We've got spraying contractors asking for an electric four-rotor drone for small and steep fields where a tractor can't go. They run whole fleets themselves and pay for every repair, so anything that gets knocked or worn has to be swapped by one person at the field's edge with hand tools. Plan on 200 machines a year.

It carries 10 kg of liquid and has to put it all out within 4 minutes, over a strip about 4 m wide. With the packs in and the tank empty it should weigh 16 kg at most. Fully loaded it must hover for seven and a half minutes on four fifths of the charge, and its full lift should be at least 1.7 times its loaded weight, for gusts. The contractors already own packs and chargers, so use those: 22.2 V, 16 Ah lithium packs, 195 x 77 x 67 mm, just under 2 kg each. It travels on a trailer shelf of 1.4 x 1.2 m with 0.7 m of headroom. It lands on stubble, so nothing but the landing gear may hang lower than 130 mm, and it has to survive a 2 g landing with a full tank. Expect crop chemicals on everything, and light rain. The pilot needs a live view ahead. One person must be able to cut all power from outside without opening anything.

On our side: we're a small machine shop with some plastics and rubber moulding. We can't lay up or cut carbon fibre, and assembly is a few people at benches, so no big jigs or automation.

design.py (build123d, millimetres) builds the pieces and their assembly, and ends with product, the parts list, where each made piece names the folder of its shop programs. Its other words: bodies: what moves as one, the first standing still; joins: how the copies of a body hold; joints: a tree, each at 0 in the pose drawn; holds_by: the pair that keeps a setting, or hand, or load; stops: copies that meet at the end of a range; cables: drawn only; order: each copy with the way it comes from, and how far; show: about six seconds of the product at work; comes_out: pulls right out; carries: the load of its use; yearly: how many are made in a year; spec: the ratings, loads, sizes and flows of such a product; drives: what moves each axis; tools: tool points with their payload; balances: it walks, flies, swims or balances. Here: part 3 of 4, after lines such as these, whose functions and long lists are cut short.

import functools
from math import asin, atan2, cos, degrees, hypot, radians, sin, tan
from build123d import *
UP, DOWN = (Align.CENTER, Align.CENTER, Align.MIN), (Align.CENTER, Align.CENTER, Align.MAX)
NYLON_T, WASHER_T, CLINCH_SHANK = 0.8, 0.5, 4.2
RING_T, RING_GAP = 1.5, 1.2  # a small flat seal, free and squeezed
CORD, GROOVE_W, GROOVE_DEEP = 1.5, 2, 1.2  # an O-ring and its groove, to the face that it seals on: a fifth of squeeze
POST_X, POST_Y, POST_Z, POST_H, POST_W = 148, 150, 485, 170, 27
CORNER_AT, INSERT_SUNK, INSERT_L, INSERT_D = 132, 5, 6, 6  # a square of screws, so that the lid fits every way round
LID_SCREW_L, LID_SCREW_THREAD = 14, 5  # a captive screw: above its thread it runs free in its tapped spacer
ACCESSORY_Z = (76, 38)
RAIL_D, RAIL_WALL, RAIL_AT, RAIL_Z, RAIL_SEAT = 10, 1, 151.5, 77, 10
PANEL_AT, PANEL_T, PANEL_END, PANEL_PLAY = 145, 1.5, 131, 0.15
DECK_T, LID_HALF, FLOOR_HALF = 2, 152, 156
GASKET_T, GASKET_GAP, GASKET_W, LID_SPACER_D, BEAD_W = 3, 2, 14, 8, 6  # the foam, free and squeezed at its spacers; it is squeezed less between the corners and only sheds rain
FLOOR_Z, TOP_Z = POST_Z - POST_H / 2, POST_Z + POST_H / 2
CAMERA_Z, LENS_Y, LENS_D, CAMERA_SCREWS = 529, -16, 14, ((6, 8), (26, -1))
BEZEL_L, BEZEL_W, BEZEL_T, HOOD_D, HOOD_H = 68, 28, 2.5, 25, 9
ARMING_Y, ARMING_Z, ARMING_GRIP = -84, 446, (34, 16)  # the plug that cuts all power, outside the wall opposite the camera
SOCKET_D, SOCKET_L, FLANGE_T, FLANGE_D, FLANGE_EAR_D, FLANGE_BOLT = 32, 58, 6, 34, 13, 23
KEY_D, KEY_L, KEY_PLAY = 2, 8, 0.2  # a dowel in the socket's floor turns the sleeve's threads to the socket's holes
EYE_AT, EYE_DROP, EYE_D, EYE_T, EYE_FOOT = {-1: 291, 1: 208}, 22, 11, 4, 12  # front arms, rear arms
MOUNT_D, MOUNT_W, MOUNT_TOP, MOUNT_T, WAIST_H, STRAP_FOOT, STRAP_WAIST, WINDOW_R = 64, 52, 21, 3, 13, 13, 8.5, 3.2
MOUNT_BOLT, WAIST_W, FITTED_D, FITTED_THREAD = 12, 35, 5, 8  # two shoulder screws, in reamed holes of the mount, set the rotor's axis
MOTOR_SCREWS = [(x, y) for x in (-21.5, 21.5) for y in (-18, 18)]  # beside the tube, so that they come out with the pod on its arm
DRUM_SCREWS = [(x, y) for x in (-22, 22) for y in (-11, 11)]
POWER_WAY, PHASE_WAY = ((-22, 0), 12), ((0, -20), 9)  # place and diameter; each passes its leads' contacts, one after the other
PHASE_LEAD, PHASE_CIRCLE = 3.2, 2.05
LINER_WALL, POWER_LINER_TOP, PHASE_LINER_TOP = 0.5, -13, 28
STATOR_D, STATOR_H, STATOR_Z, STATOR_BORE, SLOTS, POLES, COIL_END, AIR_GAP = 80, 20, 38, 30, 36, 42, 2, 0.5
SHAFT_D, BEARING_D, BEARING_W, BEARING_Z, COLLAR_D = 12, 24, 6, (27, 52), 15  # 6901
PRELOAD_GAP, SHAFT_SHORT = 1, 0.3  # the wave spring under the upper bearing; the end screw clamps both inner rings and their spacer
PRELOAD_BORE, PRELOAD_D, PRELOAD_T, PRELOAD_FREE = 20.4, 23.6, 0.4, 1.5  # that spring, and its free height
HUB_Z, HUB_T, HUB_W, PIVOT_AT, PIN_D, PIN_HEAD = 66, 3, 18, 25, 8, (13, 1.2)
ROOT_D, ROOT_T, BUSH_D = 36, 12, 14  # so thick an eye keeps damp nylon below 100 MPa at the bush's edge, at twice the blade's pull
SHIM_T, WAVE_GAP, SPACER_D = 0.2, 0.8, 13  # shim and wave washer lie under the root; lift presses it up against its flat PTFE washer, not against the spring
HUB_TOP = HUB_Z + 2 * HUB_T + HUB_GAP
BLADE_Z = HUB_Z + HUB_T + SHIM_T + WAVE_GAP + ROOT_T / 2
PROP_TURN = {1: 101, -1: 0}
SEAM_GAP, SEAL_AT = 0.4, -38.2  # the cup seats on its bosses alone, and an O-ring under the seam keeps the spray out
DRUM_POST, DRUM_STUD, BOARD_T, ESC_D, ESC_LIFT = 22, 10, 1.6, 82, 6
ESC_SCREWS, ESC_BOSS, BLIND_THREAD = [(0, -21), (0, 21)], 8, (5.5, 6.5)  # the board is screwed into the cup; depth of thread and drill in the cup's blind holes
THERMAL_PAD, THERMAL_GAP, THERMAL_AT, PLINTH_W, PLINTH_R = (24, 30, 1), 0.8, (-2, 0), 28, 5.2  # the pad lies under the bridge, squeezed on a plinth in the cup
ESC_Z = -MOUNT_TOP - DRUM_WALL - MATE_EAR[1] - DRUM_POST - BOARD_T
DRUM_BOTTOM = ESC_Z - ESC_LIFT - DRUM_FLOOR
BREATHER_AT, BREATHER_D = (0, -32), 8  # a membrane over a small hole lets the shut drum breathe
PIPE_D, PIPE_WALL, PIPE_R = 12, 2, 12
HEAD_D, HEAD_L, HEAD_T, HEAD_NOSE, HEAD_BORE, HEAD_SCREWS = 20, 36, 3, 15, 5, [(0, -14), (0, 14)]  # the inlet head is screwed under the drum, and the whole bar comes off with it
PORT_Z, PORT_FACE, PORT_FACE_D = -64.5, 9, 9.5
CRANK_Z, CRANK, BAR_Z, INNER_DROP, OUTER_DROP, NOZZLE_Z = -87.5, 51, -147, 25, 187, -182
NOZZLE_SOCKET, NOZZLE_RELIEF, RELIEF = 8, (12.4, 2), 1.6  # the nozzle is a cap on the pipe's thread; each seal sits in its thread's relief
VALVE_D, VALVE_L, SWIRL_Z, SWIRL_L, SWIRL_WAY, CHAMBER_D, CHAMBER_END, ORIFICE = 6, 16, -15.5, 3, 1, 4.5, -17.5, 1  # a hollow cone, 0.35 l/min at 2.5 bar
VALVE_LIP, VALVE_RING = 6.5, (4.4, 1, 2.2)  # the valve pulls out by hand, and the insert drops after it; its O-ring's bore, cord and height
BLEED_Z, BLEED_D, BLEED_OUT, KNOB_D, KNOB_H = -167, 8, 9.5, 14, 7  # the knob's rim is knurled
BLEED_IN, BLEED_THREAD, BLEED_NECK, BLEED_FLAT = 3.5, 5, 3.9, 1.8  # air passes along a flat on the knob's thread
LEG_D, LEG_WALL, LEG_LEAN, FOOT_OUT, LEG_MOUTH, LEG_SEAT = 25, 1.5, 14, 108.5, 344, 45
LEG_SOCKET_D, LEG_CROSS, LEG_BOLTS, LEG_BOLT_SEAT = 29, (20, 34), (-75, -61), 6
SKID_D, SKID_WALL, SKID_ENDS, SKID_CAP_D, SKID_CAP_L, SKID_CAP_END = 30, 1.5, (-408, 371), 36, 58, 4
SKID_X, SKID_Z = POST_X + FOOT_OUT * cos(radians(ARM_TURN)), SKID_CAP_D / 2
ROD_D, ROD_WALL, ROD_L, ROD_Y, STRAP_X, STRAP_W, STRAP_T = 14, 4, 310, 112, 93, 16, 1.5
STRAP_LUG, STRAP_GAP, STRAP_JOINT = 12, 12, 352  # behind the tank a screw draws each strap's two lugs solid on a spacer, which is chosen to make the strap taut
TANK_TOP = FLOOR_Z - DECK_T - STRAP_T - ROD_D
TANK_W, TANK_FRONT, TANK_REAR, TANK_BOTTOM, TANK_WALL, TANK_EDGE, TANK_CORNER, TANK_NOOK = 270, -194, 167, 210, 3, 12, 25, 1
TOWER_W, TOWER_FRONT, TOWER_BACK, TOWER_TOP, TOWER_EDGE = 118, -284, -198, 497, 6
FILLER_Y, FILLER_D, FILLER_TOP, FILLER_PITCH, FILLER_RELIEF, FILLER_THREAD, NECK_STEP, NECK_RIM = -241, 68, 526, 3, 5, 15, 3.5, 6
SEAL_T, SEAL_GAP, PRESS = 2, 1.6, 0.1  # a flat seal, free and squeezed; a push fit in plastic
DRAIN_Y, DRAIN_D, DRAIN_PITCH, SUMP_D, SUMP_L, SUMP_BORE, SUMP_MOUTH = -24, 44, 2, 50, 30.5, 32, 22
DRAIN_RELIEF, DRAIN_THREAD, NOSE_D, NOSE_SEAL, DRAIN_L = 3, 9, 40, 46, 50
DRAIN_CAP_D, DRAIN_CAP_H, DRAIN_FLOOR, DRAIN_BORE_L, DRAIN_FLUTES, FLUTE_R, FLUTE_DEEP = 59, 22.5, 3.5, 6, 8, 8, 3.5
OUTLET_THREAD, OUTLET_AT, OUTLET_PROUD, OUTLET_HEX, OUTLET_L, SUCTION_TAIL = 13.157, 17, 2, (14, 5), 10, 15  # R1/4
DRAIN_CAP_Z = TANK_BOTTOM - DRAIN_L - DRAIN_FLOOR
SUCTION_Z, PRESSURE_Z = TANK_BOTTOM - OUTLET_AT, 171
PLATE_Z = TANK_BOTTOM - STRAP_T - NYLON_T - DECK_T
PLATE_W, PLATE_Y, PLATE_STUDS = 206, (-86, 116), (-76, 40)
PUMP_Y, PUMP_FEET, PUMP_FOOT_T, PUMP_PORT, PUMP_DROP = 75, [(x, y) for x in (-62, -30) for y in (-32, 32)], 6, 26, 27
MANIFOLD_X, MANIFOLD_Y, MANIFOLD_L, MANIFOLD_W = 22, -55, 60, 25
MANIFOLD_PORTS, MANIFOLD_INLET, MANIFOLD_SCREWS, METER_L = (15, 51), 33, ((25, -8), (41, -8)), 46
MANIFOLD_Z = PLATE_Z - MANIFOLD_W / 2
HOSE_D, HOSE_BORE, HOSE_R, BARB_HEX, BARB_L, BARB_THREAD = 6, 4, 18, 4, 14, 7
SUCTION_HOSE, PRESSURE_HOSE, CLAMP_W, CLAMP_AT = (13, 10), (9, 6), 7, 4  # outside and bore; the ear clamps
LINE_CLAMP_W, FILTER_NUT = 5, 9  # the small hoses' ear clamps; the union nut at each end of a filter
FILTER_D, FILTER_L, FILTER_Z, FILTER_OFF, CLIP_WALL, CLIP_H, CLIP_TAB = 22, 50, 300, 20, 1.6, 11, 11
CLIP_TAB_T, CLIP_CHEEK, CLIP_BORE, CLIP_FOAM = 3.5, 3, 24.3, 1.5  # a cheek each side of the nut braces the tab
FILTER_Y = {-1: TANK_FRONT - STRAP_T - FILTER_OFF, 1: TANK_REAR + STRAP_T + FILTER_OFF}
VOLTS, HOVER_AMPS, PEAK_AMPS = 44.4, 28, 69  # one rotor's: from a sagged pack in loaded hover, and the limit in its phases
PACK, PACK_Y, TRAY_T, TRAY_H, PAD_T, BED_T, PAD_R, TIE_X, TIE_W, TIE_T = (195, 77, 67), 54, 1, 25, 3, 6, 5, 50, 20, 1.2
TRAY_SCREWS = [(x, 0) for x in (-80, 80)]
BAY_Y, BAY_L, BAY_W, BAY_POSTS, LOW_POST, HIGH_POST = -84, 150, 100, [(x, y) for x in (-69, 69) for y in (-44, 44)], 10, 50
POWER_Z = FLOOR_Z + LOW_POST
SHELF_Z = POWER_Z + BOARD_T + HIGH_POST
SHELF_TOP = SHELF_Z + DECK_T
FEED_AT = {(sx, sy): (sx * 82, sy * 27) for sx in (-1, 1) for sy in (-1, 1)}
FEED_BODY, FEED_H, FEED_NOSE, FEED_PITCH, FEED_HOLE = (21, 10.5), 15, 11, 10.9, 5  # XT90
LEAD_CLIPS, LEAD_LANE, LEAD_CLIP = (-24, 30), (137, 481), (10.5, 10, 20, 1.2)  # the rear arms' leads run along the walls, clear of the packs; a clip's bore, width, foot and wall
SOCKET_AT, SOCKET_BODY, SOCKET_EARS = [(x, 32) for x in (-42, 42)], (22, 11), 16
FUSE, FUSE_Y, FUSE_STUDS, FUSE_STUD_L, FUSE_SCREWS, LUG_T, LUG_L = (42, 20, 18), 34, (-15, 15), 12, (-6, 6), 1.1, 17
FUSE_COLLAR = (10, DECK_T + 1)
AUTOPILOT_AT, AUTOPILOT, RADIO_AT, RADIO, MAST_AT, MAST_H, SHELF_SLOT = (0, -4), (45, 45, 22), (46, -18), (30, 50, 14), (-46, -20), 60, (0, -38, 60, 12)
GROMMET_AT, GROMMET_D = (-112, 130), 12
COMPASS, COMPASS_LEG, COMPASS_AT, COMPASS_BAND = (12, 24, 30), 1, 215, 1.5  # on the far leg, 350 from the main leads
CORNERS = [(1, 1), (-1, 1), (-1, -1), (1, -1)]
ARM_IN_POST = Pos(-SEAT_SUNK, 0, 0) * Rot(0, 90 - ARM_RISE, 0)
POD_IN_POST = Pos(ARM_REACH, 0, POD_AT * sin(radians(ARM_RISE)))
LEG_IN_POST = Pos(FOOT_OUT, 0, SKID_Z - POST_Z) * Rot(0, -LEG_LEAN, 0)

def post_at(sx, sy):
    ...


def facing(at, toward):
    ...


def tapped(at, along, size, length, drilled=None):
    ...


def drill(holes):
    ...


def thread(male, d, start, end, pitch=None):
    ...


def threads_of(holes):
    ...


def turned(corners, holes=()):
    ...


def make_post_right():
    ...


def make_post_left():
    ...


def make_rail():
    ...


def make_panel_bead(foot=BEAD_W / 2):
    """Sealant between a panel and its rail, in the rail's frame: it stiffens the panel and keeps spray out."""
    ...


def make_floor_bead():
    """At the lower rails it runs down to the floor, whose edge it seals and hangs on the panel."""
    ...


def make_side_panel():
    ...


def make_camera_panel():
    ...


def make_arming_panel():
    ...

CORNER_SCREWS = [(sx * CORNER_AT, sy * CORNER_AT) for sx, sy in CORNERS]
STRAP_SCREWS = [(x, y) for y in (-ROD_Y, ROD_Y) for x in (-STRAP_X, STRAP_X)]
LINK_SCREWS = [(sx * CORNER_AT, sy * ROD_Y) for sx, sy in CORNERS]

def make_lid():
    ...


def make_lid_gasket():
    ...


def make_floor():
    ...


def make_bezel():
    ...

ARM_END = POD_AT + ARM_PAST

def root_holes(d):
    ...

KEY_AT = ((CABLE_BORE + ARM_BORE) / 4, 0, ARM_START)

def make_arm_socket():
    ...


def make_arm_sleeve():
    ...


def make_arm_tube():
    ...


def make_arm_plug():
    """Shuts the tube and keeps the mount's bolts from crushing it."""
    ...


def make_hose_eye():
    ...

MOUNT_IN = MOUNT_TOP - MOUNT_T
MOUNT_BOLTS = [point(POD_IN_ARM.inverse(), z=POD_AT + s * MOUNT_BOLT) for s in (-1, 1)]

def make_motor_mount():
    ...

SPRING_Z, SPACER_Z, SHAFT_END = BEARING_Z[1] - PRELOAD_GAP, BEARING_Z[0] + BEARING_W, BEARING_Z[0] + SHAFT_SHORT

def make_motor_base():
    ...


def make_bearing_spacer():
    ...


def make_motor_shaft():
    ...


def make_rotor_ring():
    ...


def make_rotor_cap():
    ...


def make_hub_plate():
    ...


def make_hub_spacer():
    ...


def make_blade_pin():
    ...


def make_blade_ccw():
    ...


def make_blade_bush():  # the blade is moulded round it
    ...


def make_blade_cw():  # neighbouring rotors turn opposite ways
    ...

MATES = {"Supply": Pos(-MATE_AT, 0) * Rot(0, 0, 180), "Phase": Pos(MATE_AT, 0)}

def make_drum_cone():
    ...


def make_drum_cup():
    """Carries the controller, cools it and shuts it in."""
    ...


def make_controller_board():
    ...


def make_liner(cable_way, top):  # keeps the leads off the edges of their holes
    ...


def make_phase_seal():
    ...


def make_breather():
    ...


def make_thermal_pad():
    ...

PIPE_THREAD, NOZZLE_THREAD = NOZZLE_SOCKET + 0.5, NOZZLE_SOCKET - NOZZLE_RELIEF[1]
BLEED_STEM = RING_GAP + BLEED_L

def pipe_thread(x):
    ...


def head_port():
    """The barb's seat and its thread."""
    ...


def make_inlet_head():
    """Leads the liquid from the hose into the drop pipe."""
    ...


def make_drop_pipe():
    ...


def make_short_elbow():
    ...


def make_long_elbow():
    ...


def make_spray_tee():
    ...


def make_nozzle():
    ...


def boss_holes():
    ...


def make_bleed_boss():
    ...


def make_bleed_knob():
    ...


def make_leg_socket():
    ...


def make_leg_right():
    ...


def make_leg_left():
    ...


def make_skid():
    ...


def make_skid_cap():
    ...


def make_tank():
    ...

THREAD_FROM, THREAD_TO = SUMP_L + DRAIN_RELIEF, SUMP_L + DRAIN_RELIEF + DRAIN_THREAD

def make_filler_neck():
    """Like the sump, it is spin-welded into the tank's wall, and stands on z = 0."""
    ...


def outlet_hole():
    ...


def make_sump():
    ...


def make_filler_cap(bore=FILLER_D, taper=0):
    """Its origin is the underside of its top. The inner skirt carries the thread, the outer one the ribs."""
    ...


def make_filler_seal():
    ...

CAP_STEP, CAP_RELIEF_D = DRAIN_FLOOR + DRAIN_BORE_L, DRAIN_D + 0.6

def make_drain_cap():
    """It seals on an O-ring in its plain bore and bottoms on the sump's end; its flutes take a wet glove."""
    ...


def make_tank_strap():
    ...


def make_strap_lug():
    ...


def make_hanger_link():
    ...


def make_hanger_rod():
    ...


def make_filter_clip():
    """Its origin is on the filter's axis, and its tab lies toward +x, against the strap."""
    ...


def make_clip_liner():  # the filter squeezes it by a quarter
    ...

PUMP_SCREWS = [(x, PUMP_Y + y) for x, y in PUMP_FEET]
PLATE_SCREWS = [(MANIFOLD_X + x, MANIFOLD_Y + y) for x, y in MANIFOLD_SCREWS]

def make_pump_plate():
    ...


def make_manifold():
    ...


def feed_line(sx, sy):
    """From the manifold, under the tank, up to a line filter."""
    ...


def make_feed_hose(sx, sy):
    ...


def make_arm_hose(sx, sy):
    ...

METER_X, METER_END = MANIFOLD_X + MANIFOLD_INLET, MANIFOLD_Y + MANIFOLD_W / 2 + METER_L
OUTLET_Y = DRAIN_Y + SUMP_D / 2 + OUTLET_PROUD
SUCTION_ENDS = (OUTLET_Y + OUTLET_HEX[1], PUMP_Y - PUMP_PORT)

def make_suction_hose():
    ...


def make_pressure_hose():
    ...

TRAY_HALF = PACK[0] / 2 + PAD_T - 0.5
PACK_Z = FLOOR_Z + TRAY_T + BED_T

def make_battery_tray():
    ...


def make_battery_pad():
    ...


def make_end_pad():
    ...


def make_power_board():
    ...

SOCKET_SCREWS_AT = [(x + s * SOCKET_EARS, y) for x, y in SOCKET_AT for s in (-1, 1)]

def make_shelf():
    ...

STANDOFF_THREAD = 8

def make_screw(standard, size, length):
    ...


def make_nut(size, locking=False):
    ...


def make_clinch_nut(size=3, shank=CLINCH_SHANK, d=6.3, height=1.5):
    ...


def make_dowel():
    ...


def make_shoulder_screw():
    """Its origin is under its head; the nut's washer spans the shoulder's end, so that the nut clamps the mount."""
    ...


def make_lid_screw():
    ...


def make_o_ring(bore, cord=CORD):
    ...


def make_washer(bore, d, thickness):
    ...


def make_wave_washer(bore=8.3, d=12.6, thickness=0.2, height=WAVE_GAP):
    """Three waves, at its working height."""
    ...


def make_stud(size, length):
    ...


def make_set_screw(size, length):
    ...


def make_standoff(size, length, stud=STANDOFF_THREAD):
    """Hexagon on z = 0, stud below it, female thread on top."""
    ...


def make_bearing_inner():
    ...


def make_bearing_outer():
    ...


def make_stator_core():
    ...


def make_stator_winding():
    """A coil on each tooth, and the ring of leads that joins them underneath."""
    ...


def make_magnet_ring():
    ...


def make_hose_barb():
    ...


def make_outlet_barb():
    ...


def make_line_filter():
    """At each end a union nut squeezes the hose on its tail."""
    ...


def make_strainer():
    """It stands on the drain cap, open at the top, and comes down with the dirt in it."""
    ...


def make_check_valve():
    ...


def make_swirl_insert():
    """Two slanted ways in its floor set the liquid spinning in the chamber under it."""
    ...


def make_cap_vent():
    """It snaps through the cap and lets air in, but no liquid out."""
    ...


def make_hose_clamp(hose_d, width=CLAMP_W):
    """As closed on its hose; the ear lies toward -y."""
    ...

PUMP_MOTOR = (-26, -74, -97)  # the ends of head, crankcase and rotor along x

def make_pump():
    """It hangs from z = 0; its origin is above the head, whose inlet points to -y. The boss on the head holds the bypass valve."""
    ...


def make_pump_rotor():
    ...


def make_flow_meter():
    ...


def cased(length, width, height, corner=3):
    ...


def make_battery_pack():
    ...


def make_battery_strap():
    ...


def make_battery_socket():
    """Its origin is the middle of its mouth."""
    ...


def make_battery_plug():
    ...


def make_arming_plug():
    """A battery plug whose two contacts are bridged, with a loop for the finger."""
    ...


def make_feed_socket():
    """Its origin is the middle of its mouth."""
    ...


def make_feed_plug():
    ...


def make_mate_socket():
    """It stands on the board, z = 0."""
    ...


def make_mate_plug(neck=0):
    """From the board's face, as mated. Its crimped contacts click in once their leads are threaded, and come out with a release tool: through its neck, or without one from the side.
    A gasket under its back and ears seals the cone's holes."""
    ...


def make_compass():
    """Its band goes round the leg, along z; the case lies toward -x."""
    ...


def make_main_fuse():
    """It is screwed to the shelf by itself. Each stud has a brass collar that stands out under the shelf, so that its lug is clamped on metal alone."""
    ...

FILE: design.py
def make_cable_lug():
    """Its ring lies on z = 0, and its barrel points to -y."""
    with BuildPart() as lug:
        Cylinder(5, LUG_T, align=UP)
        Box(6, 9, LUG_T, align=(Align.CENTER, Align.MAX, Align.MIN))
        Hole(5.3 / 2)
        with Locations(facing((0, -8, LUG_T - 3.5), (0, -1, 0))):
            Cylinder(3.5, LUG_L - 8, align=UP)
    return lug.part


def make_lead_clip():
    """Its loop lies along z, open at +y, and its foot toward +x, against the panel."""
    bore, width, foot, wall = LEAD_CLIP
    with BuildPart() as clip:
        Cylinder(bore / 2 + wall, width)
        with Locations((PANEL_AT - PANEL_T - LEAD_LANE[0], 0)):
            Box(wall, foot, foot, align=(Align.MAX, Align.CENTER, Align.CENTER))
        Hole(bore / 2)
        Box(3, bore, width, align=(Align.CENTER, Align.MIN, Align.CENTER), mode=Mode.SUBTRACT)
    return clip.part


def make_flight_controller():
    with BuildPart() as case:
        add(cased(*AUTOPILOT))
        with Locations((0, -AUTOPILOT[1] / 2, 12)), GridLocations(8, 1, 5, 1):
            Box(6, 2, 5)
    return case.part


def make_damping_pad():
    return cased(AUTOPILOT[0] - 5, AUTOPILOT[1] - 5, PAD_T)


def make_radio_link():
    return cased(*RADIO)


def make_gnss_receiver():
    return turned([(2, 0), (28, 0, 1), (28, 15, 0, 6), (0, 15), (0, 8), (2, 8)])


def camera_holes():
    return [tapped((y, z, 0), (0, 0, -1), 3, 8) for y, z in CAMERA_SCREWS]


def make_camera():
    """Its front lies on z = 0, against the panel's inside."""
    with BuildPart() as camera:
        Box(BEZEL_L - 4, BEZEL_W, 22, align=DOWN)
        fillet(camera.edges().filter_by(Axis.Z), 3)
        with Locations((LENS_Y, 0, 0)):
            Cylinder(LENS_D / 2, PANEL_T + HOOD_H, align=UP)
        fillet(camera.edges().group_by(Axis.Z)[-1], 3)
        drill(camera_holes())
    return camera.part


def make_grommet():
    r = GROMMET_D / 2
    return turned([(4, 2), (r + 2, 2, 0.6), (r + 2, 0), (r, 0), (r, -DECK_T), (r + 2, -DECK_T), (r + 2, -DECK_T - 2, 0.6), (4, -DECK_T - 2)])

# ---------------------------------------------------------------- places

POSTS = [post_at(*c) for c in CORNERS]
ARMS = [p * ARM_IN_POST for p in POSTS]
PODS = [p * POD_IN_POST for p in POSTS]
LEGS = [p * LEG_IN_POST for p in POSTS]
HUBS = [Pos(p.position) * Rot(0, 0, PROP_TURN[sx * sy]) for p, (sx, sy) in zip(PODS, CORNERS)]
BARS = [Pos(p.position) * Rot(0, 0, 90 - 90 * sx) for p, (sx, sy) in zip(PODS, CORNERS)]
PIVOTS = [h * Rot(0, 0, a) * Pos(PIVOT_AT, 0) for h in HUBS for a in (0, 180)]
FILTERS = [Pos(sx * STRAP_X, FILTER_Y[sy], FILTER_Z) * Rot(0, 0, -90 * sy) for sx, sy in CORNERS]
HEAD_SIDE = [-sx for sx, sy in CORNERS]  # the side of each arm and leg on which the bolts' heads lie
CAMERA_PLACE = Pos(PANEL_AT - PANEL_T, 0, CAMERA_Z) * Location(Plane.YZ)
BAY = Pos(0, BAY_Y)
MANIFOLD = Pos(MANIFOLD_X, MANIFOLD_Y, MANIFOLD_Z)
FLIP = Rot(180, 0, 0)
RAILS = [Rot(0, 0, a) * Pos(RAIL_AT, 0, POST_Z + z) * Rot(90, 0, 0) for a in (0, 180, 90, 270) for z in (-RAIL_Z, RAIL_Z)]
NOZZLES = [b * Pos(x, 0, NOZZLE_Z) for b in BARS for x in (INNER_DROP, OUTER_DROP)]
KNOBS = [b * facing((OUTER_DROP, -BLEED_OUT - RING_GAP, BLEED_Z), (0, -1, 0)) for b in BARS]
ARMING = Rot(0, 0, 180) * Pos(0, -ARMING_Y, ARMING_Z - CAMERA_Z) * CAMERA_PLACE
FEEDS = [BAY * Pos(*FEED_AT[c], POWER_Z + BOARD_T + FEED_H) * Rot(0, 0, 90) for c in CORNERS]
EAR_DOWN = Rot(90, 0, 0)
LID_Z, LUG_Z, ESC_TOP, LINK_Z = TOP_Z + GASKET_GAP, SHELF_TOP - FUSE_COLLAR[1] - LUG_T, ESC_Z + BOARD_T, FLOOR_Z - DECK_T - STRAP_T
STRAP_JOINTS = [Pos(x, TANK_REAR + STRAP_T + STRAP_LUG / 2, STRAP_JOINT) for x in (-STRAP_X, STRAP_X)]
STUD_AT = [(x, y) for x in (-STRAP_X, STRAP_X) for y in PLATE_STUDS]

if __name__ == "__main__":
    def copies_of(piece, places):
        return [place * piece for place in places]

    def at_pods(*places):
        return [pod * place for pod in PODS for place in places]

    def at_hubs(*places):
        return [hub * place for hub in HUBS for place in places]

    def on_drum_screws(z, turn=Location()):
        return at_pods(*[Pos(x, y, z) * turn for x, y in DRUM_SCREWS])

    def on_wall(angle):
        return Rot(0, 0, angle) * Pos(0, 0, POST_Z - CAMERA_Z) * CAMERA_PLACE

    def mount_sides(side):
        return [pod * facing((p.X, side * s * WAIST_W / 2, p.Z), (0, side * s, 0)) for pod, s in zip(PODS, HEAD_SIDE) for p in MOUNT_BOLTS]

    def leg_sides(side):
        return [leg * facing((0, side * s * LEG_SOCKET_D / 2, LEG_MOUTH + z), (0, side * s, 0)) for leg, s in zip(LEGS, HEAD_SIDE) for z in LEG_CROSS]

    def button(size, length):
        return make_screw("ISO7380", size, length)

    large_washer, lock_nut, line_clamp = make_washer(5.3, 15, 1), make_nut(4, True), make_hose_clamp(HOSE_D, LINE_CLAMP_W)
    assembly = Compound(children=[
        *copies_of(make_post_right(), POSTS[::2]),  # Post right
        *copies_of(make_post_left(), POSTS[1::2]),  # Post left
        *copies_of(make_rail(), RAILS),  # Rail
        Pos(0, 0, FLOOR_Z - DECK_T) * make_floor(),  # Floor-1
        *copies_of(make_hanger_link(), [Pos(sx * CORNER_AT, sy * (CORNER_AT + ROD_Y) / 2, LINK_Z) for sx, sy in CORNERS]),  # Hanger link
        *copies_of(button(4, 12), [Pos(x, y, LINK_Z) * FLIP for x, y in CORNER_SCREWS]),  # Floor screw
        on_wall(0) * make_camera_panel(),  # Camera panel-1
        on_wall(180) * make_arming_panel(),  # Arming panel-1
        *copies_of(make_side_panel(), [on_wall(90), on_wall(270)]),  # Side panel
        *copies_of(make_floor_bead(), RAILS[::2]),  # Floor bead
        *copies_of(make_panel_bead(), RAILS[1::2]),  # Panel bead
        Pos(0, 0, LID_Z - GASKET_T) * make_lid_gasket(),  # Lid gasket-1
        Pos(0, 0, LID_Z) * make_lid(),  # Lid-1
        *copies_of(make_washer(4, LID_SPACER_D, GASKET_GAP), [Pos(x, y, TOP_Z) for x, y in CORNER_SCREWS]),  # Lid spacer
        *copies_of(make_washer(4, INSERT_D, INSERT_L), [Pos(x, y, TOP_Z - INSERT_SUNK - INSERT_L) for x, y in CORNER_SCREWS]),  # Lid insert
        *copies_of(make_lid_screw(), [Pos(x, y, LID_Z + DECK_T) for x, y in CORNER_SCREWS]),  # Lid screw
        *copies_of(button(4, 6), [p * facing((0, 0, z), (1, 0, 0)) for p in POSTS for z in ACCESSORY_Z]),  # Blanking screw
        CAMERA_PLACE * make_camera(),  # Camera-1
        CAMERA_PLACE * Pos(0, 0, PANEL_T) * make_bezel(),  # Bezel-1
        *copies_of(button(3, 10), [CAMERA_PLACE * Pos(y, z, PANEL_T + BEZEL_T) for y, z in CAMERA_SCREWS]),  # Camera screw
        ARMING * make_battery_socket(),  # Arming socket-1
        *copies_of(button(3, 8), [ARMING * Pos(s * SOCKET_EARS, 0, PANEL_T) for s in (-1, 1)]),  # Arming screw
        ARMING * make_arming_plug(),  # Arming plug-1

        *copies_of(make_arm_socket(), ARMS),  # Arm socket
        *copies_of(make_screw("ISO4017", 5, 16), [a * Pos(x, 0, FLANGE_T) for a in ARMS for x in (-FLANGE_BOLT, FLANGE_BOLT)]),  # Arm bolt
        *copies_of(make_arm_tube(), ARMS),  # Arm tube
        *copies_of(make_arm_sleeve(), ARMS),  # Arm sleeve
        *copies_of(make_dowel(), [a * Pos(KEY_AT) * Pos(0, 0, -KEY_L / 2) for a in ARMS]),  # Sleeve dowel
        *copies_of(button(3, 8), [a * facing(h["at"], -Vector(h["along"])) for a in ARMS for h in root_holes(SOCKET_D)]),  # Sleeve screw
        *copies_of(make_arm_plug(), [a * Pos(0, 0, ARM_END) for a in ARMS]),  # Arm plug
        *copies_of(make_hose_eye(), [a * Pos(0, 0, EYE_AT[sy]) for a, (sx, sy) in zip(ARMS, CORNERS)]),  # Hose eye
        *copies_of(make_motor_mount(), PODS),  # Motor mount
        *copies_of(make_shoulder_screw(), mount_sides(1)),  # Mount bolt
        *copies_of(make_washer(5.3, 10, 1), mount_sides(-1)),  # Mount washer
        *copies_of(lock_nut, [side * Pos(0, 0, 1) for side in mount_sides(-1)]),  # Mount nut

        *copies_of(make_motor_base(), PODS),  # Motor base
        *copies_of(make_screw("ISO4762", 4, 10), at_pods(*[Pos(x, y, MOUNT_IN) * FLIP for x, y in MOTOR_SCREWS])),  # Motor screw
        *copies_of(make_stator_core(), at_pods(Pos(0, 0, STATOR_Z))),  # Stator core
        *copies_of(make_stator_winding(), at_pods(Pos(0, 0, STATOR_Z))),  # Stator winding
        *copies_of(make_bearing_outer(), at_pods(*[Pos(0, 0, z) for z in BEARING_Z])),  # Bearing outer ring
        *copies_of(make_bearing_inner(), at_pods(*[Pos(0, 0, z) for z in BEARING_Z])),  # Bearing inner ring
        *copies_of(make_bearing_spacer(), HUBS),  # Bearing spacer
        *copies_of(make_wave_washer(PRELOAD_BORE, PRELOAD_D, PRELOAD_T, PRELOAD_GAP), at_pods(Pos(0, 0, SPRING_Z))),  # Bearing spring
        *copies_of(make_motor_shaft(), HUBS),  # Motor shaft
        *copies_of(make_rotor_cap(), HUBS),  # Rotor cap
        *copies_of(make_rotor_ring(), HUBS),  # Rotor ring
        *copies_of(make_magnet_ring(), at_hubs(Pos(0, 0, STATOR_Z))),  # Magnet ring
        *copies_of(large_washer, at_hubs(Pos(0, 0, BEARING_Z[0] - 1), Pos(0, 0, HUB_TOP))),  # Shaft washer
        *copies_of(button(5, 10), at_hubs(Pos(0, 0, BEARING_Z[0] - 1) * FLIP, Pos(0, 0, HUB_TOP + 1))),  # Shaft screw
        *copies_of(make_hub_plate(), at_hubs(Pos(0, 0, HUB_Z), Pos(0, 0, HUB_TOP - HUB_T))),  # Hub plate
        *copies_of(make_hub_spacer(), at_hubs(Pos(0, 0, HUB_Z + HUB_T))),  # Hub spacer
        *copies_of(make_blade_pin(), [p * Pos(0, 0, HUB_Z) for p in PIVOTS]),  # Blade pin
        *copies_of(button(5, 8), [p * Pos(0, 0, HUB_TOP) for p in PIVOTS]),  # Pin screw
        *copies_of(make_washer(8.2, HUB_W, NYLON_T), [p * Pos(0, 0, BLADE_Z + ROOT_T / 2) for p in PIVOTS]),  # Blade washer
        *copies_of(make_washer(8.1, BUSH_D, SHIM_T), [p * Pos(0, 0, HUB_Z + HUB_T) for p in PIVOTS]),  # Blade shim
        *copies_of(make_wave_washer(), [p * Pos(0, 0, HUB_Z + HUB_T + SHIM_T) for p in PIVOTS]),  # Wave washer
        *copies_of(make_blade_bush(), [p * Pos(0, 0, BLADE_Z) for p in PIVOTS]),  # Blade bush
        *copies_of(make_blade_cw(), [p * Pos(0, 0, BLADE_Z) for p in PIVOTS[0:2] + PIVOTS[4:6]]),  # Blade cw
        *copies_of(make_blade_ccw(), [p * Pos(0, 0, BLADE_Z) for p in PIVOTS[2:4] + PIVOTS[6:8]]),  # Blade ccw

        *copies_of(make_drum_cone(), PODS),  # Drum cone
        *copies_of(make_o_ring(82), at_pods(Pos(0, 0, SEAL_AT - GROOVE_W / 2))),  # Drum seal
        *copies_of(make_standoff(3, DRUM_POST, DRUM_STUD), on_drum_screws(ESC_TOP + DRUM_POST, FLIP)),  # Drum post
        *copies_of(make_clinch_nut(), on_drum_screws(-MOUNT_IN)),  # Drum nut
        *copies_of(make_liner(POWER_WAY, POWER_LINER_TOP), at_pods(Pos(*POWER_WAY[0]))),  # Power sleeve
        *copies_of(make_liner(PHASE_WAY, PHASE_LINER_TOP), at_pods(Pos(*PHASE_WAY[0]))),  # Phase sleeve
        *copies_of(make_phase_seal(), at_pods(Pos(*PHASE_WAY[0], -MOUNT_TOP))),  # Phase seal
        *copies_of(make_mate_plug(POWER_WAY[1]), at_pods(Pos(0, 0, ESC_TOP) * MATES["Supply"])),  # Supply plug
        *copies_of(make_mate_plug(), at_pods(Pos(0, 0, ESC_TOP) * MATES["Phase"])),  # Phase plug
        *copies_of(make_mate_socket(), at_pods(Pos(0, 0, ESC_TOP) * MATES["Supply"])),  # Supply socket
        *copies_of(make_mate_socket(), at_pods(Pos(0, 0, ESC_TOP) * MATES["Phase"])),  # Phase socket
        *copies_of(make_controller_board(), at_pods(Pos(0, 0, ESC_Z))),  # Controller board
        *copies_of(make_thermal_pad(), at_pods(Pos(*THERMAL_AT, ESC_Z - THERMAL_GAP))),  # Thermal pad
        *copies_of(button(3, 6), at_pods(*[Pos(x, y, ESC_TOP) for x, y in ESC_SCREWS])),  # Board screw
        *copies_of(make_drum_cup(), PODS),  # Drum cup
        *copies_of(make_breather(), at_pods(Pos(*BREATHER_AT, ESC_Z - ESC_LIFT))),  # Breather
        *copies_of(make_washer(3.1, 6.4, 1), on_drum_screws(DRUM_BOTTOM, FLIP)),  # Drum washer
        *copies_of(button(3, 16), on_drum_screws(DRUM_BOTTOM - 1, FLIP)),  # Drum screw
        *copies_of(make_inlet_head(), PODS),  # Inlet head
        *copies_of(make_washer(3.2, 7, WASHER_T), at_pods(*[Pos(x, y, DRUM_BOTTOM - HEAD_T) * FLIP for x, y in HEAD_SCREWS])),  # Head washer
        *copies_of(button(3, 8), at_pods(*[Pos(x, y, DRUM_BOTTOM - HEAD_T - WASHER_T) * FLIP for x, y in HEAD_SCREWS])),  # Head screw
        *copies_of(make_hose_barb(), at_pods(facing((-PORT_FACE, 0, PORT_Z), (-1, 0, 0)))),  # Drum barb
        *copies_of(line_clamp, at_pods(Pos(-PORT_FACE - BARB_HEX - CLAMP_AT, 0, PORT_Z) * Rot(0, 0, -90) * EAR_DOWN)),  # Drum clamp
        *copies_of(make_drop_pipe(), BARS),  # Drop pipe
        *copies_of(make_spray_tee(), [b * Pos(CRANK, 0, BAR_Z) for b in BARS]),  # Spray tee
        *copies_of(make_short_elbow(), BARS),  # Short elbow
        *copies_of(make_long_elbow(), BARS),  # Long elbow
        *copies_of(make_nozzle(), NOZZLES),  # Nozzle
        *copies_of(make_washer(VALVE_LIP + 0.5, NOZZLE_RELIEF[0], RING_T), [n * Pos(0, 0, -NOZZLE_SOCKET) for n in NOZZLES]),  # Nozzle seal
        *copies_of(make_swirl_insert(), [n * Pos(0, 0, SWIRL_Z) for n in NOZZLES]),  # Swirl insert
        *copies_of(make_check_valve(), [n * Pos(0, 0, SWIRL_Z + SWIRL_L) for n in NOZZLES]),  # Check valve
        *copies_of(make_o_ring(*VALVE_RING[:2]), [n * Pos(0, 0, SWIRL_Z + SWIRL_L + VALVE_RING[2]) for n in NOZZLES]),  # Valve seal
        *copies_of(make_bleed_boss(), [k * Pos(0, 0, -BLEED_STEM) for k in KNOBS]),  # Bleed boss
        *copies_of(make_bleed_knob(), KNOBS),  # Bleed knob
        *copies_of(make_washer(BLEED_NECK, BLEED_D, RING_T), [k * Pos(0, 0, -RING_T) for k in KNOBS]),  # Bleed seal

        *copies_of(make_leg_socket(), [leg * Pos(0, 0, LEG_MOUTH) for leg in LEGS]),  # Leg socket
        *copies_of(make_screw("ISO4762", 5, 16), [p * facing((LEG_BOLT_SEAT, 0, z), (1, 0, 0)) for p in POSTS for z in LEG_BOLTS]),  # Leg screw
        *copies_of(make_leg_right(), LEGS[::2]),  # Leg right
        *copies_of(make_leg_left(), LEGS[1::2]),  # Leg left
        *copies_of(button(4, 35), leg_sides(1)),  # Leg bolt
        *copies_of(lock_nut, leg_sides(-1)),  # Leg nut
        *copies_of(make_skid(), [Pos(x, 0, SKID_Z) * Rot(-90, 0, 0) for x in (SKID_X, -SKID_X)]),  # Skid
        *copies_of(make_skid_cap(), [facing((x, y, SKID_Z), (0, -y, 0)) for x in (SKID_X, -SKID_X) for y in SKID_ENDS]),  # Skid cap
        LEGS[COMPASS_LEG] * Pos(0, 0, COMPASS_AT) * make_compass(),  # Compass-1

        Location() * make_tank(),  # Tank-1
        Pos(0, FILLER_Y, TOWER_TOP) * make_filler_neck(),  # Filler neck-1
        Pos(0, DRAIN_Y, TANK_BOTTOM) * FLIP * make_sump(),  # Sump-1
        Pos(0, FILLER_Y, FILLER_TOP + SEAL_GAP) * make_filler_cap(),  # Filler cap-1
        Pos(0, FILLER_Y, FILLER_TOP + SEAL_GAP - SEAL_T) * make_filler_seal(),  # Filler seal-1
        Pos(0, FILLER_Y, FILLER_TOP + SEAL_GAP) * make_cap_vent(),  # Cap vent-1
        Pos(0, DRAIN_Y, TANK_BOTTOM - NOSE_SEAL - GROOVE_W / 2) * make_o_ring(37),  # Drain seal-1
        Pos(0, DRAIN_Y, DRAIN_CAP_Z + DRAIN_FLOOR) * make_strainer(),  # Strainer-1
        Pos(0, DRAIN_Y, DRAIN_CAP_Z) * make_drain_cap(),  # Drain cap-1
        facing((0, OUTLET_Y, SUCTION_Z), (0, 1, 0)) * make_outlet_barb(),  # Outlet barb-1
        *copies_of(make_tank_strap(), [Pos(x, 0) for x in (-STRAP_X, STRAP_X)]),  # Tank strap
        *copies_of(make_strap_lug(), [j * turn * Pos(0, 0, STRAP_GAP / 2) for j in STRAP_JOINTS for turn in (Location(), FLIP)]),  # Strap lug
        *copies_of(make_washer(5.3, 10, STRAP_GAP), [j * Pos(0, 0, -STRAP_GAP / 2) for j in STRAP_JOINTS]),  # Strap spacer
        *copies_of(make_screw("ISO4762", 5, 45), [j * Pos(0, 0, STRAP_GAP / 2 + STRAP_LUG) for j in STRAP_JOINTS]),  # Draw screw
        *copies_of(make_nut(5, True), [j * FLIP * Pos(0, 0, STRAP_GAP / 2 + STRAP_LUG) for j in STRAP_JOINTS]),  # Draw nut
        *copies_of(make_hanger_rod(), [Pos(0, y, TANK_TOP + ROD_D / 2) * Location(Plane.YZ) for y in (-ROD_Y, ROD_Y)]),  # Hanger rod
        *copies_of(button(4, 16), [Pos(x, y, FLOOR_Z + TRAY_T * (y > 0)) for x, y in STRAP_SCREWS]),  # Strap screw
        *copies_of(button(4, 16), [Pos(x, y, FLOOR_Z) for x, y in LINK_SCREWS]),  # Link screw
        *copies_of(make_stud(4, 12), [Pos(x, y, TANK_BOTTOM) * FLIP for x, y in STUD_AT]),  # Plate stud
        *copies_of(make_washer(4.3, 9, NYLON_T), [Pos(x, y, PLATE_Z + DECK_T) for x, y in STUD_AT]),  # Plate washer
        *copies_of(lock_nut, [Pos(x, y, PLATE_Z) * FLIP for x, y in STUD_AT]),  # Plate nut
        Pos(0, 0, PLATE_Z) * make_pump_plate(),  # Pump plate-1
        *copies_of(button(3, 10), [Pos(x, y, PLATE_Z + DECK_T) for x, y in PLATE_SCREWS]),  # Plate screw
        *copies_of(make_clinch_nut(), [Pos(x, y, PLATE_Z + DECK_T) for x, y in PUMP_SCREWS]),  # Pump nut
        *copies_of(button(3, 10), [Pos(x, y, PLATE_Z - PUMP_FOOT_T) * FLIP for x, y in PUMP_SCREWS]),  # Pump screw
        Pos(0, PUMP_Y, PLATE_Z) * make_pump(),  # Pump-1
        facing((PUMP_MOTOR[1], PUMP_Y, PLATE_Z - PUMP_DROP), (-1, 0, 0)) * make_pump_rotor(),  # Pump rotor-1
        MANIFOLD * make_manifold(),  # Manifold-1
        MANIFOLD * facing((0, 0, 0), (-1, 0, 0)) * make_set_screw(8, 8),  # Gallery plug-1
        *copies_of(make_hose_barb(), [MANIFOLD * facing((MANIFOLD_PORTS[sx > 0], sy * MANIFOLD_W / 2, 0), (0, sy, 0)) for sx, sy in CORNERS]),  # Manifold barb
        *copies_of(line_clamp, [Pos(feed_line(sx, sy)[0]) * Rot(0, 0, 90 + 90 * sy) * Pos(0, -CLAMP_AT) * EAR_DOWN for sx, sy in CORNERS]),  # Manifold clamp
        MANIFOLD * Pos(MANIFOLD_INLET, MANIFOLD_W / 2, 0) * Rot(-90, 0, 180) * make_flow_meter(),  # Flow meter-1
        *copies_of(make_stud(3, 10), [f * facing((FILTER_OFF + STRAP_T, 0, CLIP_TAB), (-1, 0, 0)) for f in FILTERS]),  # Clip stud
        *copies_of(make_filter_clip(), [f * Pos(0, 0, -CLIP_H / 2) for f in FILTERS]),  # Filter clip
        *copies_of(make_clip_liner(), FILTERS),  # Clip liner
        *copies_of(make_nut(3, True), [f * facing((FILTER_OFF - CLIP_TAB_T, 0, CLIP_TAB), (-1, 0, 0)) for f in FILTERS]),  # Clip nut
        *copies_of(make_line_filter(), FILTERS),  # Line filter
        facing((0, SUCTION_ENDS[0], SUCTION_Z), (0, 1, 0)) * make_suction_hose(),  # Suction hose-1
        *copies_of(make_hose_clamp(SUCTION_HOSE[0]), [Pos(0, y, SUCTION_Z) * EAR_DOWN for y in (SUCTION_ENDS[0] + CLAMP_AT + CLAMP_W, SUCTION_ENDS[1] - CLAMP_AT)]),  # Suction clamp
        Location() * make_pressure_hose(),  # Pressure hose-1
        *copies_of(make_hose_clamp(PRESSURE_HOSE[0]), [Pos(x, y + CLAMP_AT + CLAMP_W, z) * EAR_DOWN for x, y, z in ((0, PUMP_Y + PUMP_PORT, PRESSURE_Z), (METER_X, METER_END, MANIFOLD_Z))]),  # Pressure clamp
        Location() * make_feed_hose(1, 1),  # Feed hose A-1
        Location() * make_feed_hose(-1, 1),  # Feed hose B-1
        Location() * make_feed_hose(-1, -1),  # Feed hose C-1
        Location() * make_feed_hose(1, -1),  # Feed hose D-1
        Location() * make_arm_hose(1, 1),  # Arm hose A-1
        Location() * make_arm_hose(-1, 1),  # Arm hose B-1
        Location() * make_arm_hose(-1, -1),  # Arm hose C-1
        Location() * make_arm_hose(1, -1),  # Arm hose D-1

        Pos(0, 0, FLOOR_Z) * make_battery_tray(),  # Battery tray-1
        *copies_of(button(4, 10), [Pos(x, y, FLOOR_Z + TRAY_T) for x, y in TRAY_SCREWS]),  # Tray screw
        *copies_of(lock_nut, [Pos(x, y, FLOOR_Z - DECK_T) * FLIP for x, y in TRAY_SCREWS]),  # Tray nut
        Pos(0, 0, FLOOR_Z + TRAY_T) * make_battery_pad(),  # Battery pad-1
        *copies_of(make_end_pad(), [Pos(0, PACK_Y, FLOOR_Z + TRAY_H) * Rot(0, 0, a) * Pos(TRAY_HALF - PAD_T, 0) * Location(Plane.YZ) for a in (0, 180)]),  # End pad
        *copies_of(make_battery_pack(), [Pos(0, PACK_Y + s * PACK[1] / 2, PACK_Z) for s in (-1, 1)]),  # Battery pack
        *copies_of(make_battery_strap(), [Pos(x, 0) for x in (-TIE_X, TIE_X)]),  # Battery strap
        Pos(*GROMMET_AT, FLOOR_Z) * make_grommet(),  # Grommet-1
        *copies_of(make_lead_clip(), [Pos(sx * LEAD_LANE[0], y, LEAD_LANE[1]) * Rot(0, 0, 90 - 90 * sx) * Rot(90, 0, 0) for sx in (1, -1) for y in LEAD_CLIPS]),  # Lead clip
        *copies_of(make_standoff(3, LOW_POST), [BAY * Pos(x, y, FLOOR_Z) for x, y in BAY_POSTS]),  # Low post
        *copies_of(make_nut(3, True), [BAY * Pos(x, y, FLOOR_Z - DECK_T) * FLIP for x, y in BAY_POSTS]),  # Post nut
        BAY * Pos(0, 0, POWER_Z) * make_power_board(),  # Power board-1
        *copies_of(make_feed_socket(), FEEDS),  # Feed socket
        *copies_of(make_feed_plug(), FEEDS),  # Feed plug
        *copies_of(make_standoff(3, HIGH_POST), [BAY * Pos(x, y, POWER_Z + BOARD_T) for x, y in BAY_POSTS]),  # High post
        BAY * Pos(0, 0, SHELF_Z) * make_shelf(),  # Shelf-1
        *copies_of(button(3, 8), [BAY * Pos(x, y, SHELF_TOP) for x, y in BAY_POSTS]),  # Shelf screw
        *copies_of(make_battery_socket(), [BAY * Pos(x, y, SHELF_TOP + 6) for x, y in SOCKET_AT]),  # Battery socket

        *copies_of(button(3, 8), [BAY * Pos(x, y, SHELF_Z) * FLIP for x, y in SOCKET_SCREWS_AT]),  # Socket screw
        *copies_of(make_battery_plug(), [BAY * Pos(x, y, SHELF_TOP + 6) for x, y in SOCKET_AT]),  # Battery plug
        BAY * Pos(0, FUSE_Y, SHELF_TOP) * make_main_fuse(),  # Main fuse-1
        *copies_of(button(3, 8), [BAY * Pos(0, FUSE_Y + y, SHELF_Z) * FLIP for y in FUSE_SCREWS]),  # Fuse screw
        *copies_of(make_cable_lug(), [BAY * Pos(x, FUSE_Y, LUG_Z) for x in FUSE_STUDS]),  # Cable lug
        *copies_of(make_nut(5, True), [BAY * Pos(x, FUSE_Y, LUG_Z) * FLIP for x in FUSE_STUDS]),  # Lug nut
        BAY * Pos(*AUTOPILOT_AT, SHELF_TOP) * make_damping_pad(),  # Damping pad-1
        BAY * Pos(*AUTOPILOT_AT, SHELF_TOP + PAD_T) * make_flight_controller(),  # Flight controller-1
        BAY * Pos(*RADIO_AT, SHELF_TOP) * make_radio_link(),  # Radio link-1
        BAY * Pos(*MAST_AT, SHELF_TOP + MAST_H) * FLIP * make_standoff(4, MAST_H),  # Mast-1
        BAY * Pos(*MAST_AT, SHELF_Z) * FLIP * button(4, 8),  # Mast screw-1
        BAY * Pos(*MAST_AT, SHELF_TOP + MAST_H) * make_gnss_receiver(),  # Satellite receiver-1
    ])


# ---------------------------------------------------------------- the product

def made(name, material, finish, threads=()):
    return {name: {"folder": name.lower().replace(" ", "_"), "material": material, "finish": finish, **({"threads": list(threads)} if threads else {})}}


def bought(name, what, material, finish, grams, threads=(), **more):
    return {name: {"bought": what, "material": material, "finish": finish, "grams": grams, **({"threads": list(threads)} if threads else {}), **more}}


def standard(finish, sizes):
    return {name: {"bought": size, "finish": finish} for name, size in sizes.items()}


def standoff(name, size, length, grams, stud=STANDOFF_THREAD, material="aluminium"):
    threads = [thread(True, size, (0, 0, 0), (0, 0, -stud)), thread(False, size, (0, 0, length), (0, 0, length - STANDOFF_THREAD))]
    return bought(name, f"male-female hexagon standoff M{size} x {length} + {stud}, {material}", material, material, grams, threads)


def hose(name, d, bore, grams):
    return bought(name, f"chemical-resistant TPU hose {d} x {bore}, 10 bar, cut to length", "TPU", "#e4e4e0 plastic", grams, flexible=True)


AL, AL_SHEET, STAINLESS, LAMINATE, EPDM = "aluminium 6061-T6", "aluminium 5052-H32", "stainless steel 304", "phenolic laminate", "rubber EPDM"
BRIGHT, ANODISED, BLACK, BLACK_PLASTIC, RED, CARBON, MILKY = "aluminium", "black anodised", "black paint", "black plastic", "#d01820 plastic", "#35322f plastic", "#e6e4df plastic"
LINES = "ABCD"
MOTOR = f"frameless outrunner motor {STATOR_D} x {STATOR_H}, {SLOTS} slots, {POLES} poles, 150 KV, {VOLTS} V, 38 A, 70 A peak"
PUMP = "diaphragm pump with brushless motor and driver, 48 V 60 W, 5 l/min, with a bypass valve that opens at 3.5 bar, IP67"
BARB = ("hose barb fitting M5 x 7, hose 4 mm, straight, stainless 316", "stainless steel 316", "stainless steel", 3.2, [thread(True, 5, (0, 0, -0.8), (0, 0, -BARB_THREAD))])
LINE_CLAMP = (f"stepless ear hose clamp 7, band {LINE_CLAMP_W} x 0.6, stainless", "stainless steel", "stainless steel", 0.7)
SOCKET = ("keyed two-pole panel socket, 7 mm contacts, 150 A, 300 A peak", "PA6", "yellow plastic", 14, [thread(False, 3, (s * SOCKET_EARS, 0, -6), (s * SOCKET_EARS, 0, 0)) for s in (-1, 1)])
SUPPLY_MATE, PHASE_MATE = "two floating power contacts and two signal contacts, 45 A, 90 A peak", "three floating power contacts, 45 A, 90 A peak"
MATE_SOCKET, MATE_PLUG = "keyed blind-mate board socket with a guide pin", "keyed blind-mate sealed panel plug with bushed ears and removable crimp contacts 5 across"

PIECES = {
    **made("Post right", AL, BRIGHT), **made("Post left", AL, BRIGHT), **made("Rail", AL, BLACK), **made("Floor", AL_SHEET, BLACK),
    **made("Side panel", LAMINATE, CARBON), **made("Camera panel", LAMINATE, CARBON), **made("Arming panel", LAMINATE, CARBON),
    **made("Lid", LAMINATE, "#8b8f99 plastic"), **made("Lid gasket", "foam", "black foam"),
    **made("Bezel", "ASA", "black plastic"), **made("Arm socket", AL, BRIGHT), **made("Arm tube", AL, BLACK), **made("Arm sleeve", AL, BRIGHT), **made("Arm plug", AL, BRIGHT),
    **made("Hose eye", "ASA", "black plastic"), **made("Motor mount", AL, BRIGHT), **made("Motor base", AL, ANODISED), **made("Motor shaft", "stainless steel 303", "stainless steel"),
    **made("Bearing spacer", "stainless steel 303", "stainless steel"),
    **made("Rotor cap", AL, ANODISED), **made("Rotor ring", "mild steel S235", BLACK), **made("Hub plate", "aluminium 7075-T6", BRIGHT), **made("Hub spacer", AL, BRIGHT),
    **made("Blade pin", "stainless steel 303", "stainless steel"), **made("Blade ccw", "PA6-GF30", "#a9adb5 plastic"), **made("Blade cw", "PA6-GF30", "#a9adb5 plastic"),
    **made("Drum cone", AL, ANODISED), **made("Drum cup", AL, ANODISED), **made("Controller board", "FR4", "green plastic"), **made("Inlet head", "PP", BLACK_PLASTIC, threads_of(head_port())),
    **made("Drop pipe", "PP", BLACK_PLASTIC), **made("Spray tee", "PP", BLACK_PLASTIC),
    **made("Short elbow", "PP", BLACK_PLASTIC, pipe_thread(INNER_DROP)), **made("Long elbow", "PP", BLACK_PLASTIC, pipe_thread(OUTER_DROP)),
    **made("Nozzle", "acetal (POM)", RED, [thread(False, PIPE_D, (0, 0, 0), (0, 0, -NOZZLE_THREAD))]),
    **made("Bleed boss", "PP", BLACK_PLASTIC, threads_of(boss_holes())), **made("Bleed knob", "acetal (POM)", BLACK_PLASTIC, [thread(True, BLEED_THREAD, (0, 0, -RELIEF), (0, 0, -BLEED_STEM))]),
    **made("Leg socket", AL, BRIGHT), **made("Leg right", AL, BLACK), **made("Leg left", AL, BLACK), **made("Skid", AL, BLACK), **made("Skid cap", EPDM, "black rubber"),
    **made("Tank", "HDPE", MILKY), **made("Filler cap", "PP", RED, [thread(False, FILLER_D, (0, 0, -FILLER_RELIEF), (0, 0, -FILLER_THREAD), FILLER_PITCH)]),
    **made("Filler neck", "HDPE", MILKY, [thread(True, FILLER_D, (0, 0, FILLER_TOP - TOWER_TOP), (0, 0, FILLER_TOP - TOWER_TOP - FILLER_THREAD - 2), FILLER_PITCH)]),
    **made("Sump", "HDPE", MILKY, [thread(True, DRAIN_D, (0, 0, THREAD_TO), (0, 0, THREAD_FROM), DRAIN_PITCH), *threads_of(outlet_hole())]),
    **made("Drain cap", "acetal (POM)", "black plastic", [thread(False, DRAIN_D, (0, 0, CAP_STEP + DRAIN_RELIEF), (0, 0, DRAIN_CAP_H), DRAIN_PITCH)]),
    **made("Filler seal", EPDM, "black rubber"), **made("Tank strap", AL_SHEET, BLACK), **made("Strap lug", AL, BLACK), **made("Hanger rod", AL, BRIGHT), **made("Hanger link", STAINLESS, "stainless steel"),
    **made("Pump plate", AL_SHEET, BLACK), **made("Manifold", "acetal (POM)", BLACK_PLASTIC), **made("Filter clip", "ASA", "black plastic"), **made("Battery tray", AL_SHEET, BRIGHT),
    **made("Battery pad", "foam", "black foam"), **made("End pad", "foam", "black foam"), **made("Power board", "FR4", "green plastic"), **made("Shelf", LAMINATE, CARBON),

    **standard("blackened steel", {"Sleeve screw": "ISO7380 M3x8", "Drum screw": "ISO7380 M3x16", "Head screw": "ISO7380 M3x8"}),
    **standard("stainless steel", {
        "Floor screw": "ISO7380 M4x12", "Blanking screw": "ISO7380 M4x6", "Camera screw": "ISO7380 M3x10", "Arming screw": "ISO7380 M3x8", "Arm bolt": "ISO4017 M5x16", "Mount washer": "ISO7089 M5", "Mount nut": "ISO10511 M4",
        "Motor screw": "ISO4762 M4x10", "Shaft screw": "ISO7380 M5x10", "Pin screw": "ISO7380 M5x8", "Drum nut": "CLINCH M3", "Board screw": "ISO7380 M3x6", "Head washer": "ISO7089 M3", "Leg screw": "ISO4762 M5x16",
        "Leg bolt": "ISO7380 M4x35", "Leg nut": "ISO10511 M4", "Strap screw": "ISO7380 M4x16", "Link screw": "ISO7380 M4x16", "Plate stud": "STUD M4x12", "Plate nut": "ISO10511 M4", "Plate screw": "ISO7380 M3x10",
        "Pump nut": "CLINCH M3", "Pump screw": "ISO7380 M3x10", "Sleeve dowel": f"ISO2338 {KEY_D}x{KEY_L}", "Draw screw": "ISO4762 M5x45", "Draw nut": "ISO7040 M5", "Fuse screw": "ISO7380 M3x8",
        "Gallery plug": "ISO4026 M8x8", "Clip stud": "STUD M3x10", "Clip nut": "ISO10511 M3", "Lug nut": "ISO7040 M5", "Tray screw": "ISO7380 M4x10", "Tray nut": "ISO10511 M4", "Post nut": "ISO10511 M3",
        "Shelf screw": "ISO7380 M3x8", "Socket screw": "ISO7380 M3x8", "Mast screw": "ISO7380 M4x8", "Bearing outer ring": "BEARING 6901", "Bearing inner ring": "BEARING 6901"}),
    **standard("white plastic", {"Plate washer": "NYLON M4"}),
    **{name: {"bought": f"ORING {size}", "material": "rubber FKM", "finish": "black rubber"} for name, size in (("Drum seal", "82x1.5"), ("Valve seal", "4.4x1"), ("Drain seal", "37x1.5"))},
    **bought("Lid screw", f"captive socket screw M4 x {LID_SCREW_L}, thread {LID_SCREW_THREAD} long", "steel", "blackened steel", 1.9, [thread(True, 4, (0, 0, LID_SCREW_THREAD - LID_SCREW_L), (0, 0, -LID_SCREW_L))]),
    **bought("Lid insert", f"threaded insert M4 x {INSERT_L}, outside M{INSERT_D}, stainless", "stainless steel", "stainless steel", 0.7, [thread(male, d, (0, 0, 0), (0, 0, INSERT_L)) for male, d in ((True, INSERT_D), (False, 4))]),
    **bought("Mount bolt", f"shoulder screw {FITTED_D} x {WAIST_W}, M4, stainless", "stainless steel", "stainless steel", 7.6, [thread(True, 4, (0, 0, -WAIST_W), (0, 0, -WAIST_W - FITTED_THREAD))]),
    **bought("Bearing spring", f"wave spring washer for bearing 6901, {PRELOAD_D} x {PRELOAD_BORE} x {PRELOAD_T}, free height {PRELOAD_FREE}, 35 N at {PRELOAD_GAP}, stainless",
             "stainless spring steel 301", "stainless steel", 0.35, flexible=True),
    **bought("Blade bush", f"sintered bronze bush {PIN_D} x {BUSH_D} x {ROOT_T}", "sintered bronze", "bronze", 8.3),
    **bought("Shaft washer", "large washer ISO7093 M5, 15 x 1, stainless", "stainless steel", "stainless steel", 1.2),
    **bought("Wave washer", "wave spring washer 12.6 x 8.3 x 0.2, free height 1.1, 25 N at 0.8, stainless", "stainless spring steel 301", "stainless steel", 0.11, flexible=True),
    **bought("Blade washer", f"PTFE thrust washer 8.2 x {HUB_W} x {NYLON_T}", "PTFE", "black plastic", 0.35),
    **bought("Blade shim", f"shim ring DIN 988 {PIN_D} x {BUSH_D} x {SHIM_T}, stainless", "stainless steel", "stainless steel", 0.16),
    **standoff("Drum post", 3, DRUM_POST, 4.6, DRUM_STUD, "stainless steel"), **standoff("Low post", 3, LOW_POST, 0.7), **standoff("High post", 3, HIGH_POST, 3.5), **standoff("Mast", 4, MAST_H, 6.9),
    **bought("Strap spacer", f"aluminium round spacer M5 x {STRAP_GAP}, plain, outside 10; lengths from 4 to 14 are kept", "aluminium", "aluminium", 1.8),
    **bought("Drum washer", "bonded seal M3, 3.1 x 6.4 x 1, stainless and FKM", "stainless steel", "stainless steel", 0.15),
    **bought("Breather", f"self-adhesive vent membrane on a polyester carrier, {BREATHER_D} x 0.3, IP67", "PET", "white plastic", 0.02),
    **bought("Supply socket", f"{MATE_SOCKET}, {SUPPLY_MATE}", "PA6", "black plastic", 4.5), **bought("Supply plug", f"{MATE_PLUG}, rear entry, {SUPPLY_MATE}", "PA6", "black plastic", 8.5),
    **bought("Phase socket", f"{MATE_SOCKET}, {PHASE_MATE}", "PA6", "black plastic", 5), **bought("Phase plug", f"{MATE_PLUG}, side entry, {PHASE_MATE}", "PA6", "black plastic", 9),
    **bought("Feed socket", "XT90 upright board socket, 45 A, 90 A peak", "PA6", "yellow plastic", 7), **bought("Feed plug", "XT90 cable plug, 45 A, 90 A peak", "PA6", "yellow plastic", 7.5),
    **bought("Stator core", MOTOR, "electrical steel", "dark grey steel", 278), **bought("Stator winding", MOTOR, "copper", "copper", 120),
    **bought("Magnet ring", MOTOR, "neodymium", "nickel", 69),
    **bought("Power sleeve", "silicone cable sleeve 12 x 11, cut to length", "silicone", "black rubber", 0.3, flexible=True),
    **bought("Phase sleeve", "silicone cable sleeve 9 x 8, cut to length", "silicone", "black rubber", 0.9, flexible=True),
    **bought("Phase seal", f"three-hole cable seal for a {PHASE_WAY[1]} mm hole, leads of {PHASE_LEAD} mm", "silicone", "black rubber", 0.15),
    **bought("Lead clip", f"self-adhesive cable clip for a bundle of 10 mm, foot {LEAD_CLIP[2]} x {LEAD_CLIP[2]}", "PA6", "black plastic", 1),
    **bought("Thermal pad", "insulating thermal pad 24 x 30 x 1, 6 W/mK, self-adhesive", "silicone", "grey rubber", 2),
    **bought("Drum barb", *BARB), **bought("Manifold barb", *BARB), **bought("Drum clamp", *LINE_CLAMP), **bought("Manifold clamp", *LINE_CLAMP),
    **bought("Check valve", "push-in anti-drip check valve cartridge 6 x 16 with a pull lip, opens at 0.3 bar", "acetal (POM)", "white plastic", 0.5),
    **bought("Swirl insert", "ceramic swirl insert 5.8 x 3 for hollow-cone nozzles, two ways of 1 mm", "alumina ceramic", "white plastic", 0.25),
    **bought("Nozzle seal", "flat seal 12.4 x 7 x 1.5, FKM", "rubber FKM", "black rubber", 0.2), **bought("Bleed seal", "flat seal 8 x 3.9 x 1.5, FKM", "rubber FKM", "black rubber", 0.1),
    **bought("Cap vent", "snap-in duckbill vent valve for an 8 mm hole, 5 l/min at 5 mbar", "silicone", RED, 0.4),
    **bought("Suction clamp", "stepless ear hose clamp 14, band 7 x 0.6, stainless", "stainless steel", "stainless steel", 1.6),
    **bought("Pressure clamp", "stepless ear hose clamp 10, band 7 x 0.6, stainless", "stainless steel", "stainless steel", 1.3),
    **bought("Clip liner", "self-adhesive foam tape 11 x 1.5, cut to length", "foam", "black foam", 0.2, flexible=True),
    **bought("Panel bead", "polyurethane sealant adhesive, one bead", "polyurethane rubber", "black rubber", 3), **bought("Floor bead", "polyurethane sealant adhesive, one deep bead", "polyurethane rubber", "black rubber", 9),
    **bought("Lid spacer", "aluminium round spacer M4 x 2, threaded, outside 8", "aluminium", "aluminium", 0.2),
    **bought("Strainer", "tank outlet strainer basket 26 x 49, 50 mesh", "PP", "white plastic", 4),
    **bought("Outlet barb", "hose barb fitting R1/4, hose 10 mm, straight, PP", "PP", "white plastic", 2.2, [thread(True, OUTLET_THREAD, (0, 0, 0), (0, 0, -OUTLET_L))]),
    **bought("Pump", PUMP, "PA6-GF30", "black plastic", 318), **bought("Pump rotor", PUMP, "steel", "blackened steel", 70),
    **bought("Flow meter", "Hall turbine flow meter 5 V, 0.3 to 6 l/min, M10x1 to hose 6 mm", "acetal (POM)", "black plastic", 22, [thread(True, 10, (0, 0, 0), (0, 0, -6))]),
    **bought("Line filter", "inline spray filter 22 x 50, 80 mesh, union nuts for hose 6 x 4, 10 bar", "PP", "#2f3622 plastic", 12),
    **hose("Suction hose", *SUCTION_HOSE, 3), **hose("Pressure hose", *PRESSURE_HOSE, 9),
    **{name: entry for line in LINES for kind, grams in (("Feed", 6), ("Arm", 12)) for name, entry in hose(f"{kind} hose {line}", HOSE_D, HOSE_BORE, grams).items()},
    **bought("Battery pack", "lithium polymer battery pack 6S 22.2 V 16 Ah 25C, with protection board and thermistor", "lithium polymer", "#24405e plastic", 1990),
    **bought("Battery strap", "hook-and-loop battery strap, 20 mm", "fabric", "black fabric", 9, flexible=True),
    **bought("Battery socket", *SOCKET), **bought("Arming socket", *SOCKET),
    **bought("Arming plug", "keyed two-pole anti-spark bridging plug with a pull loop, 7 mm contacts, 150 A, 300 A peak", "PA6", RED, 17),
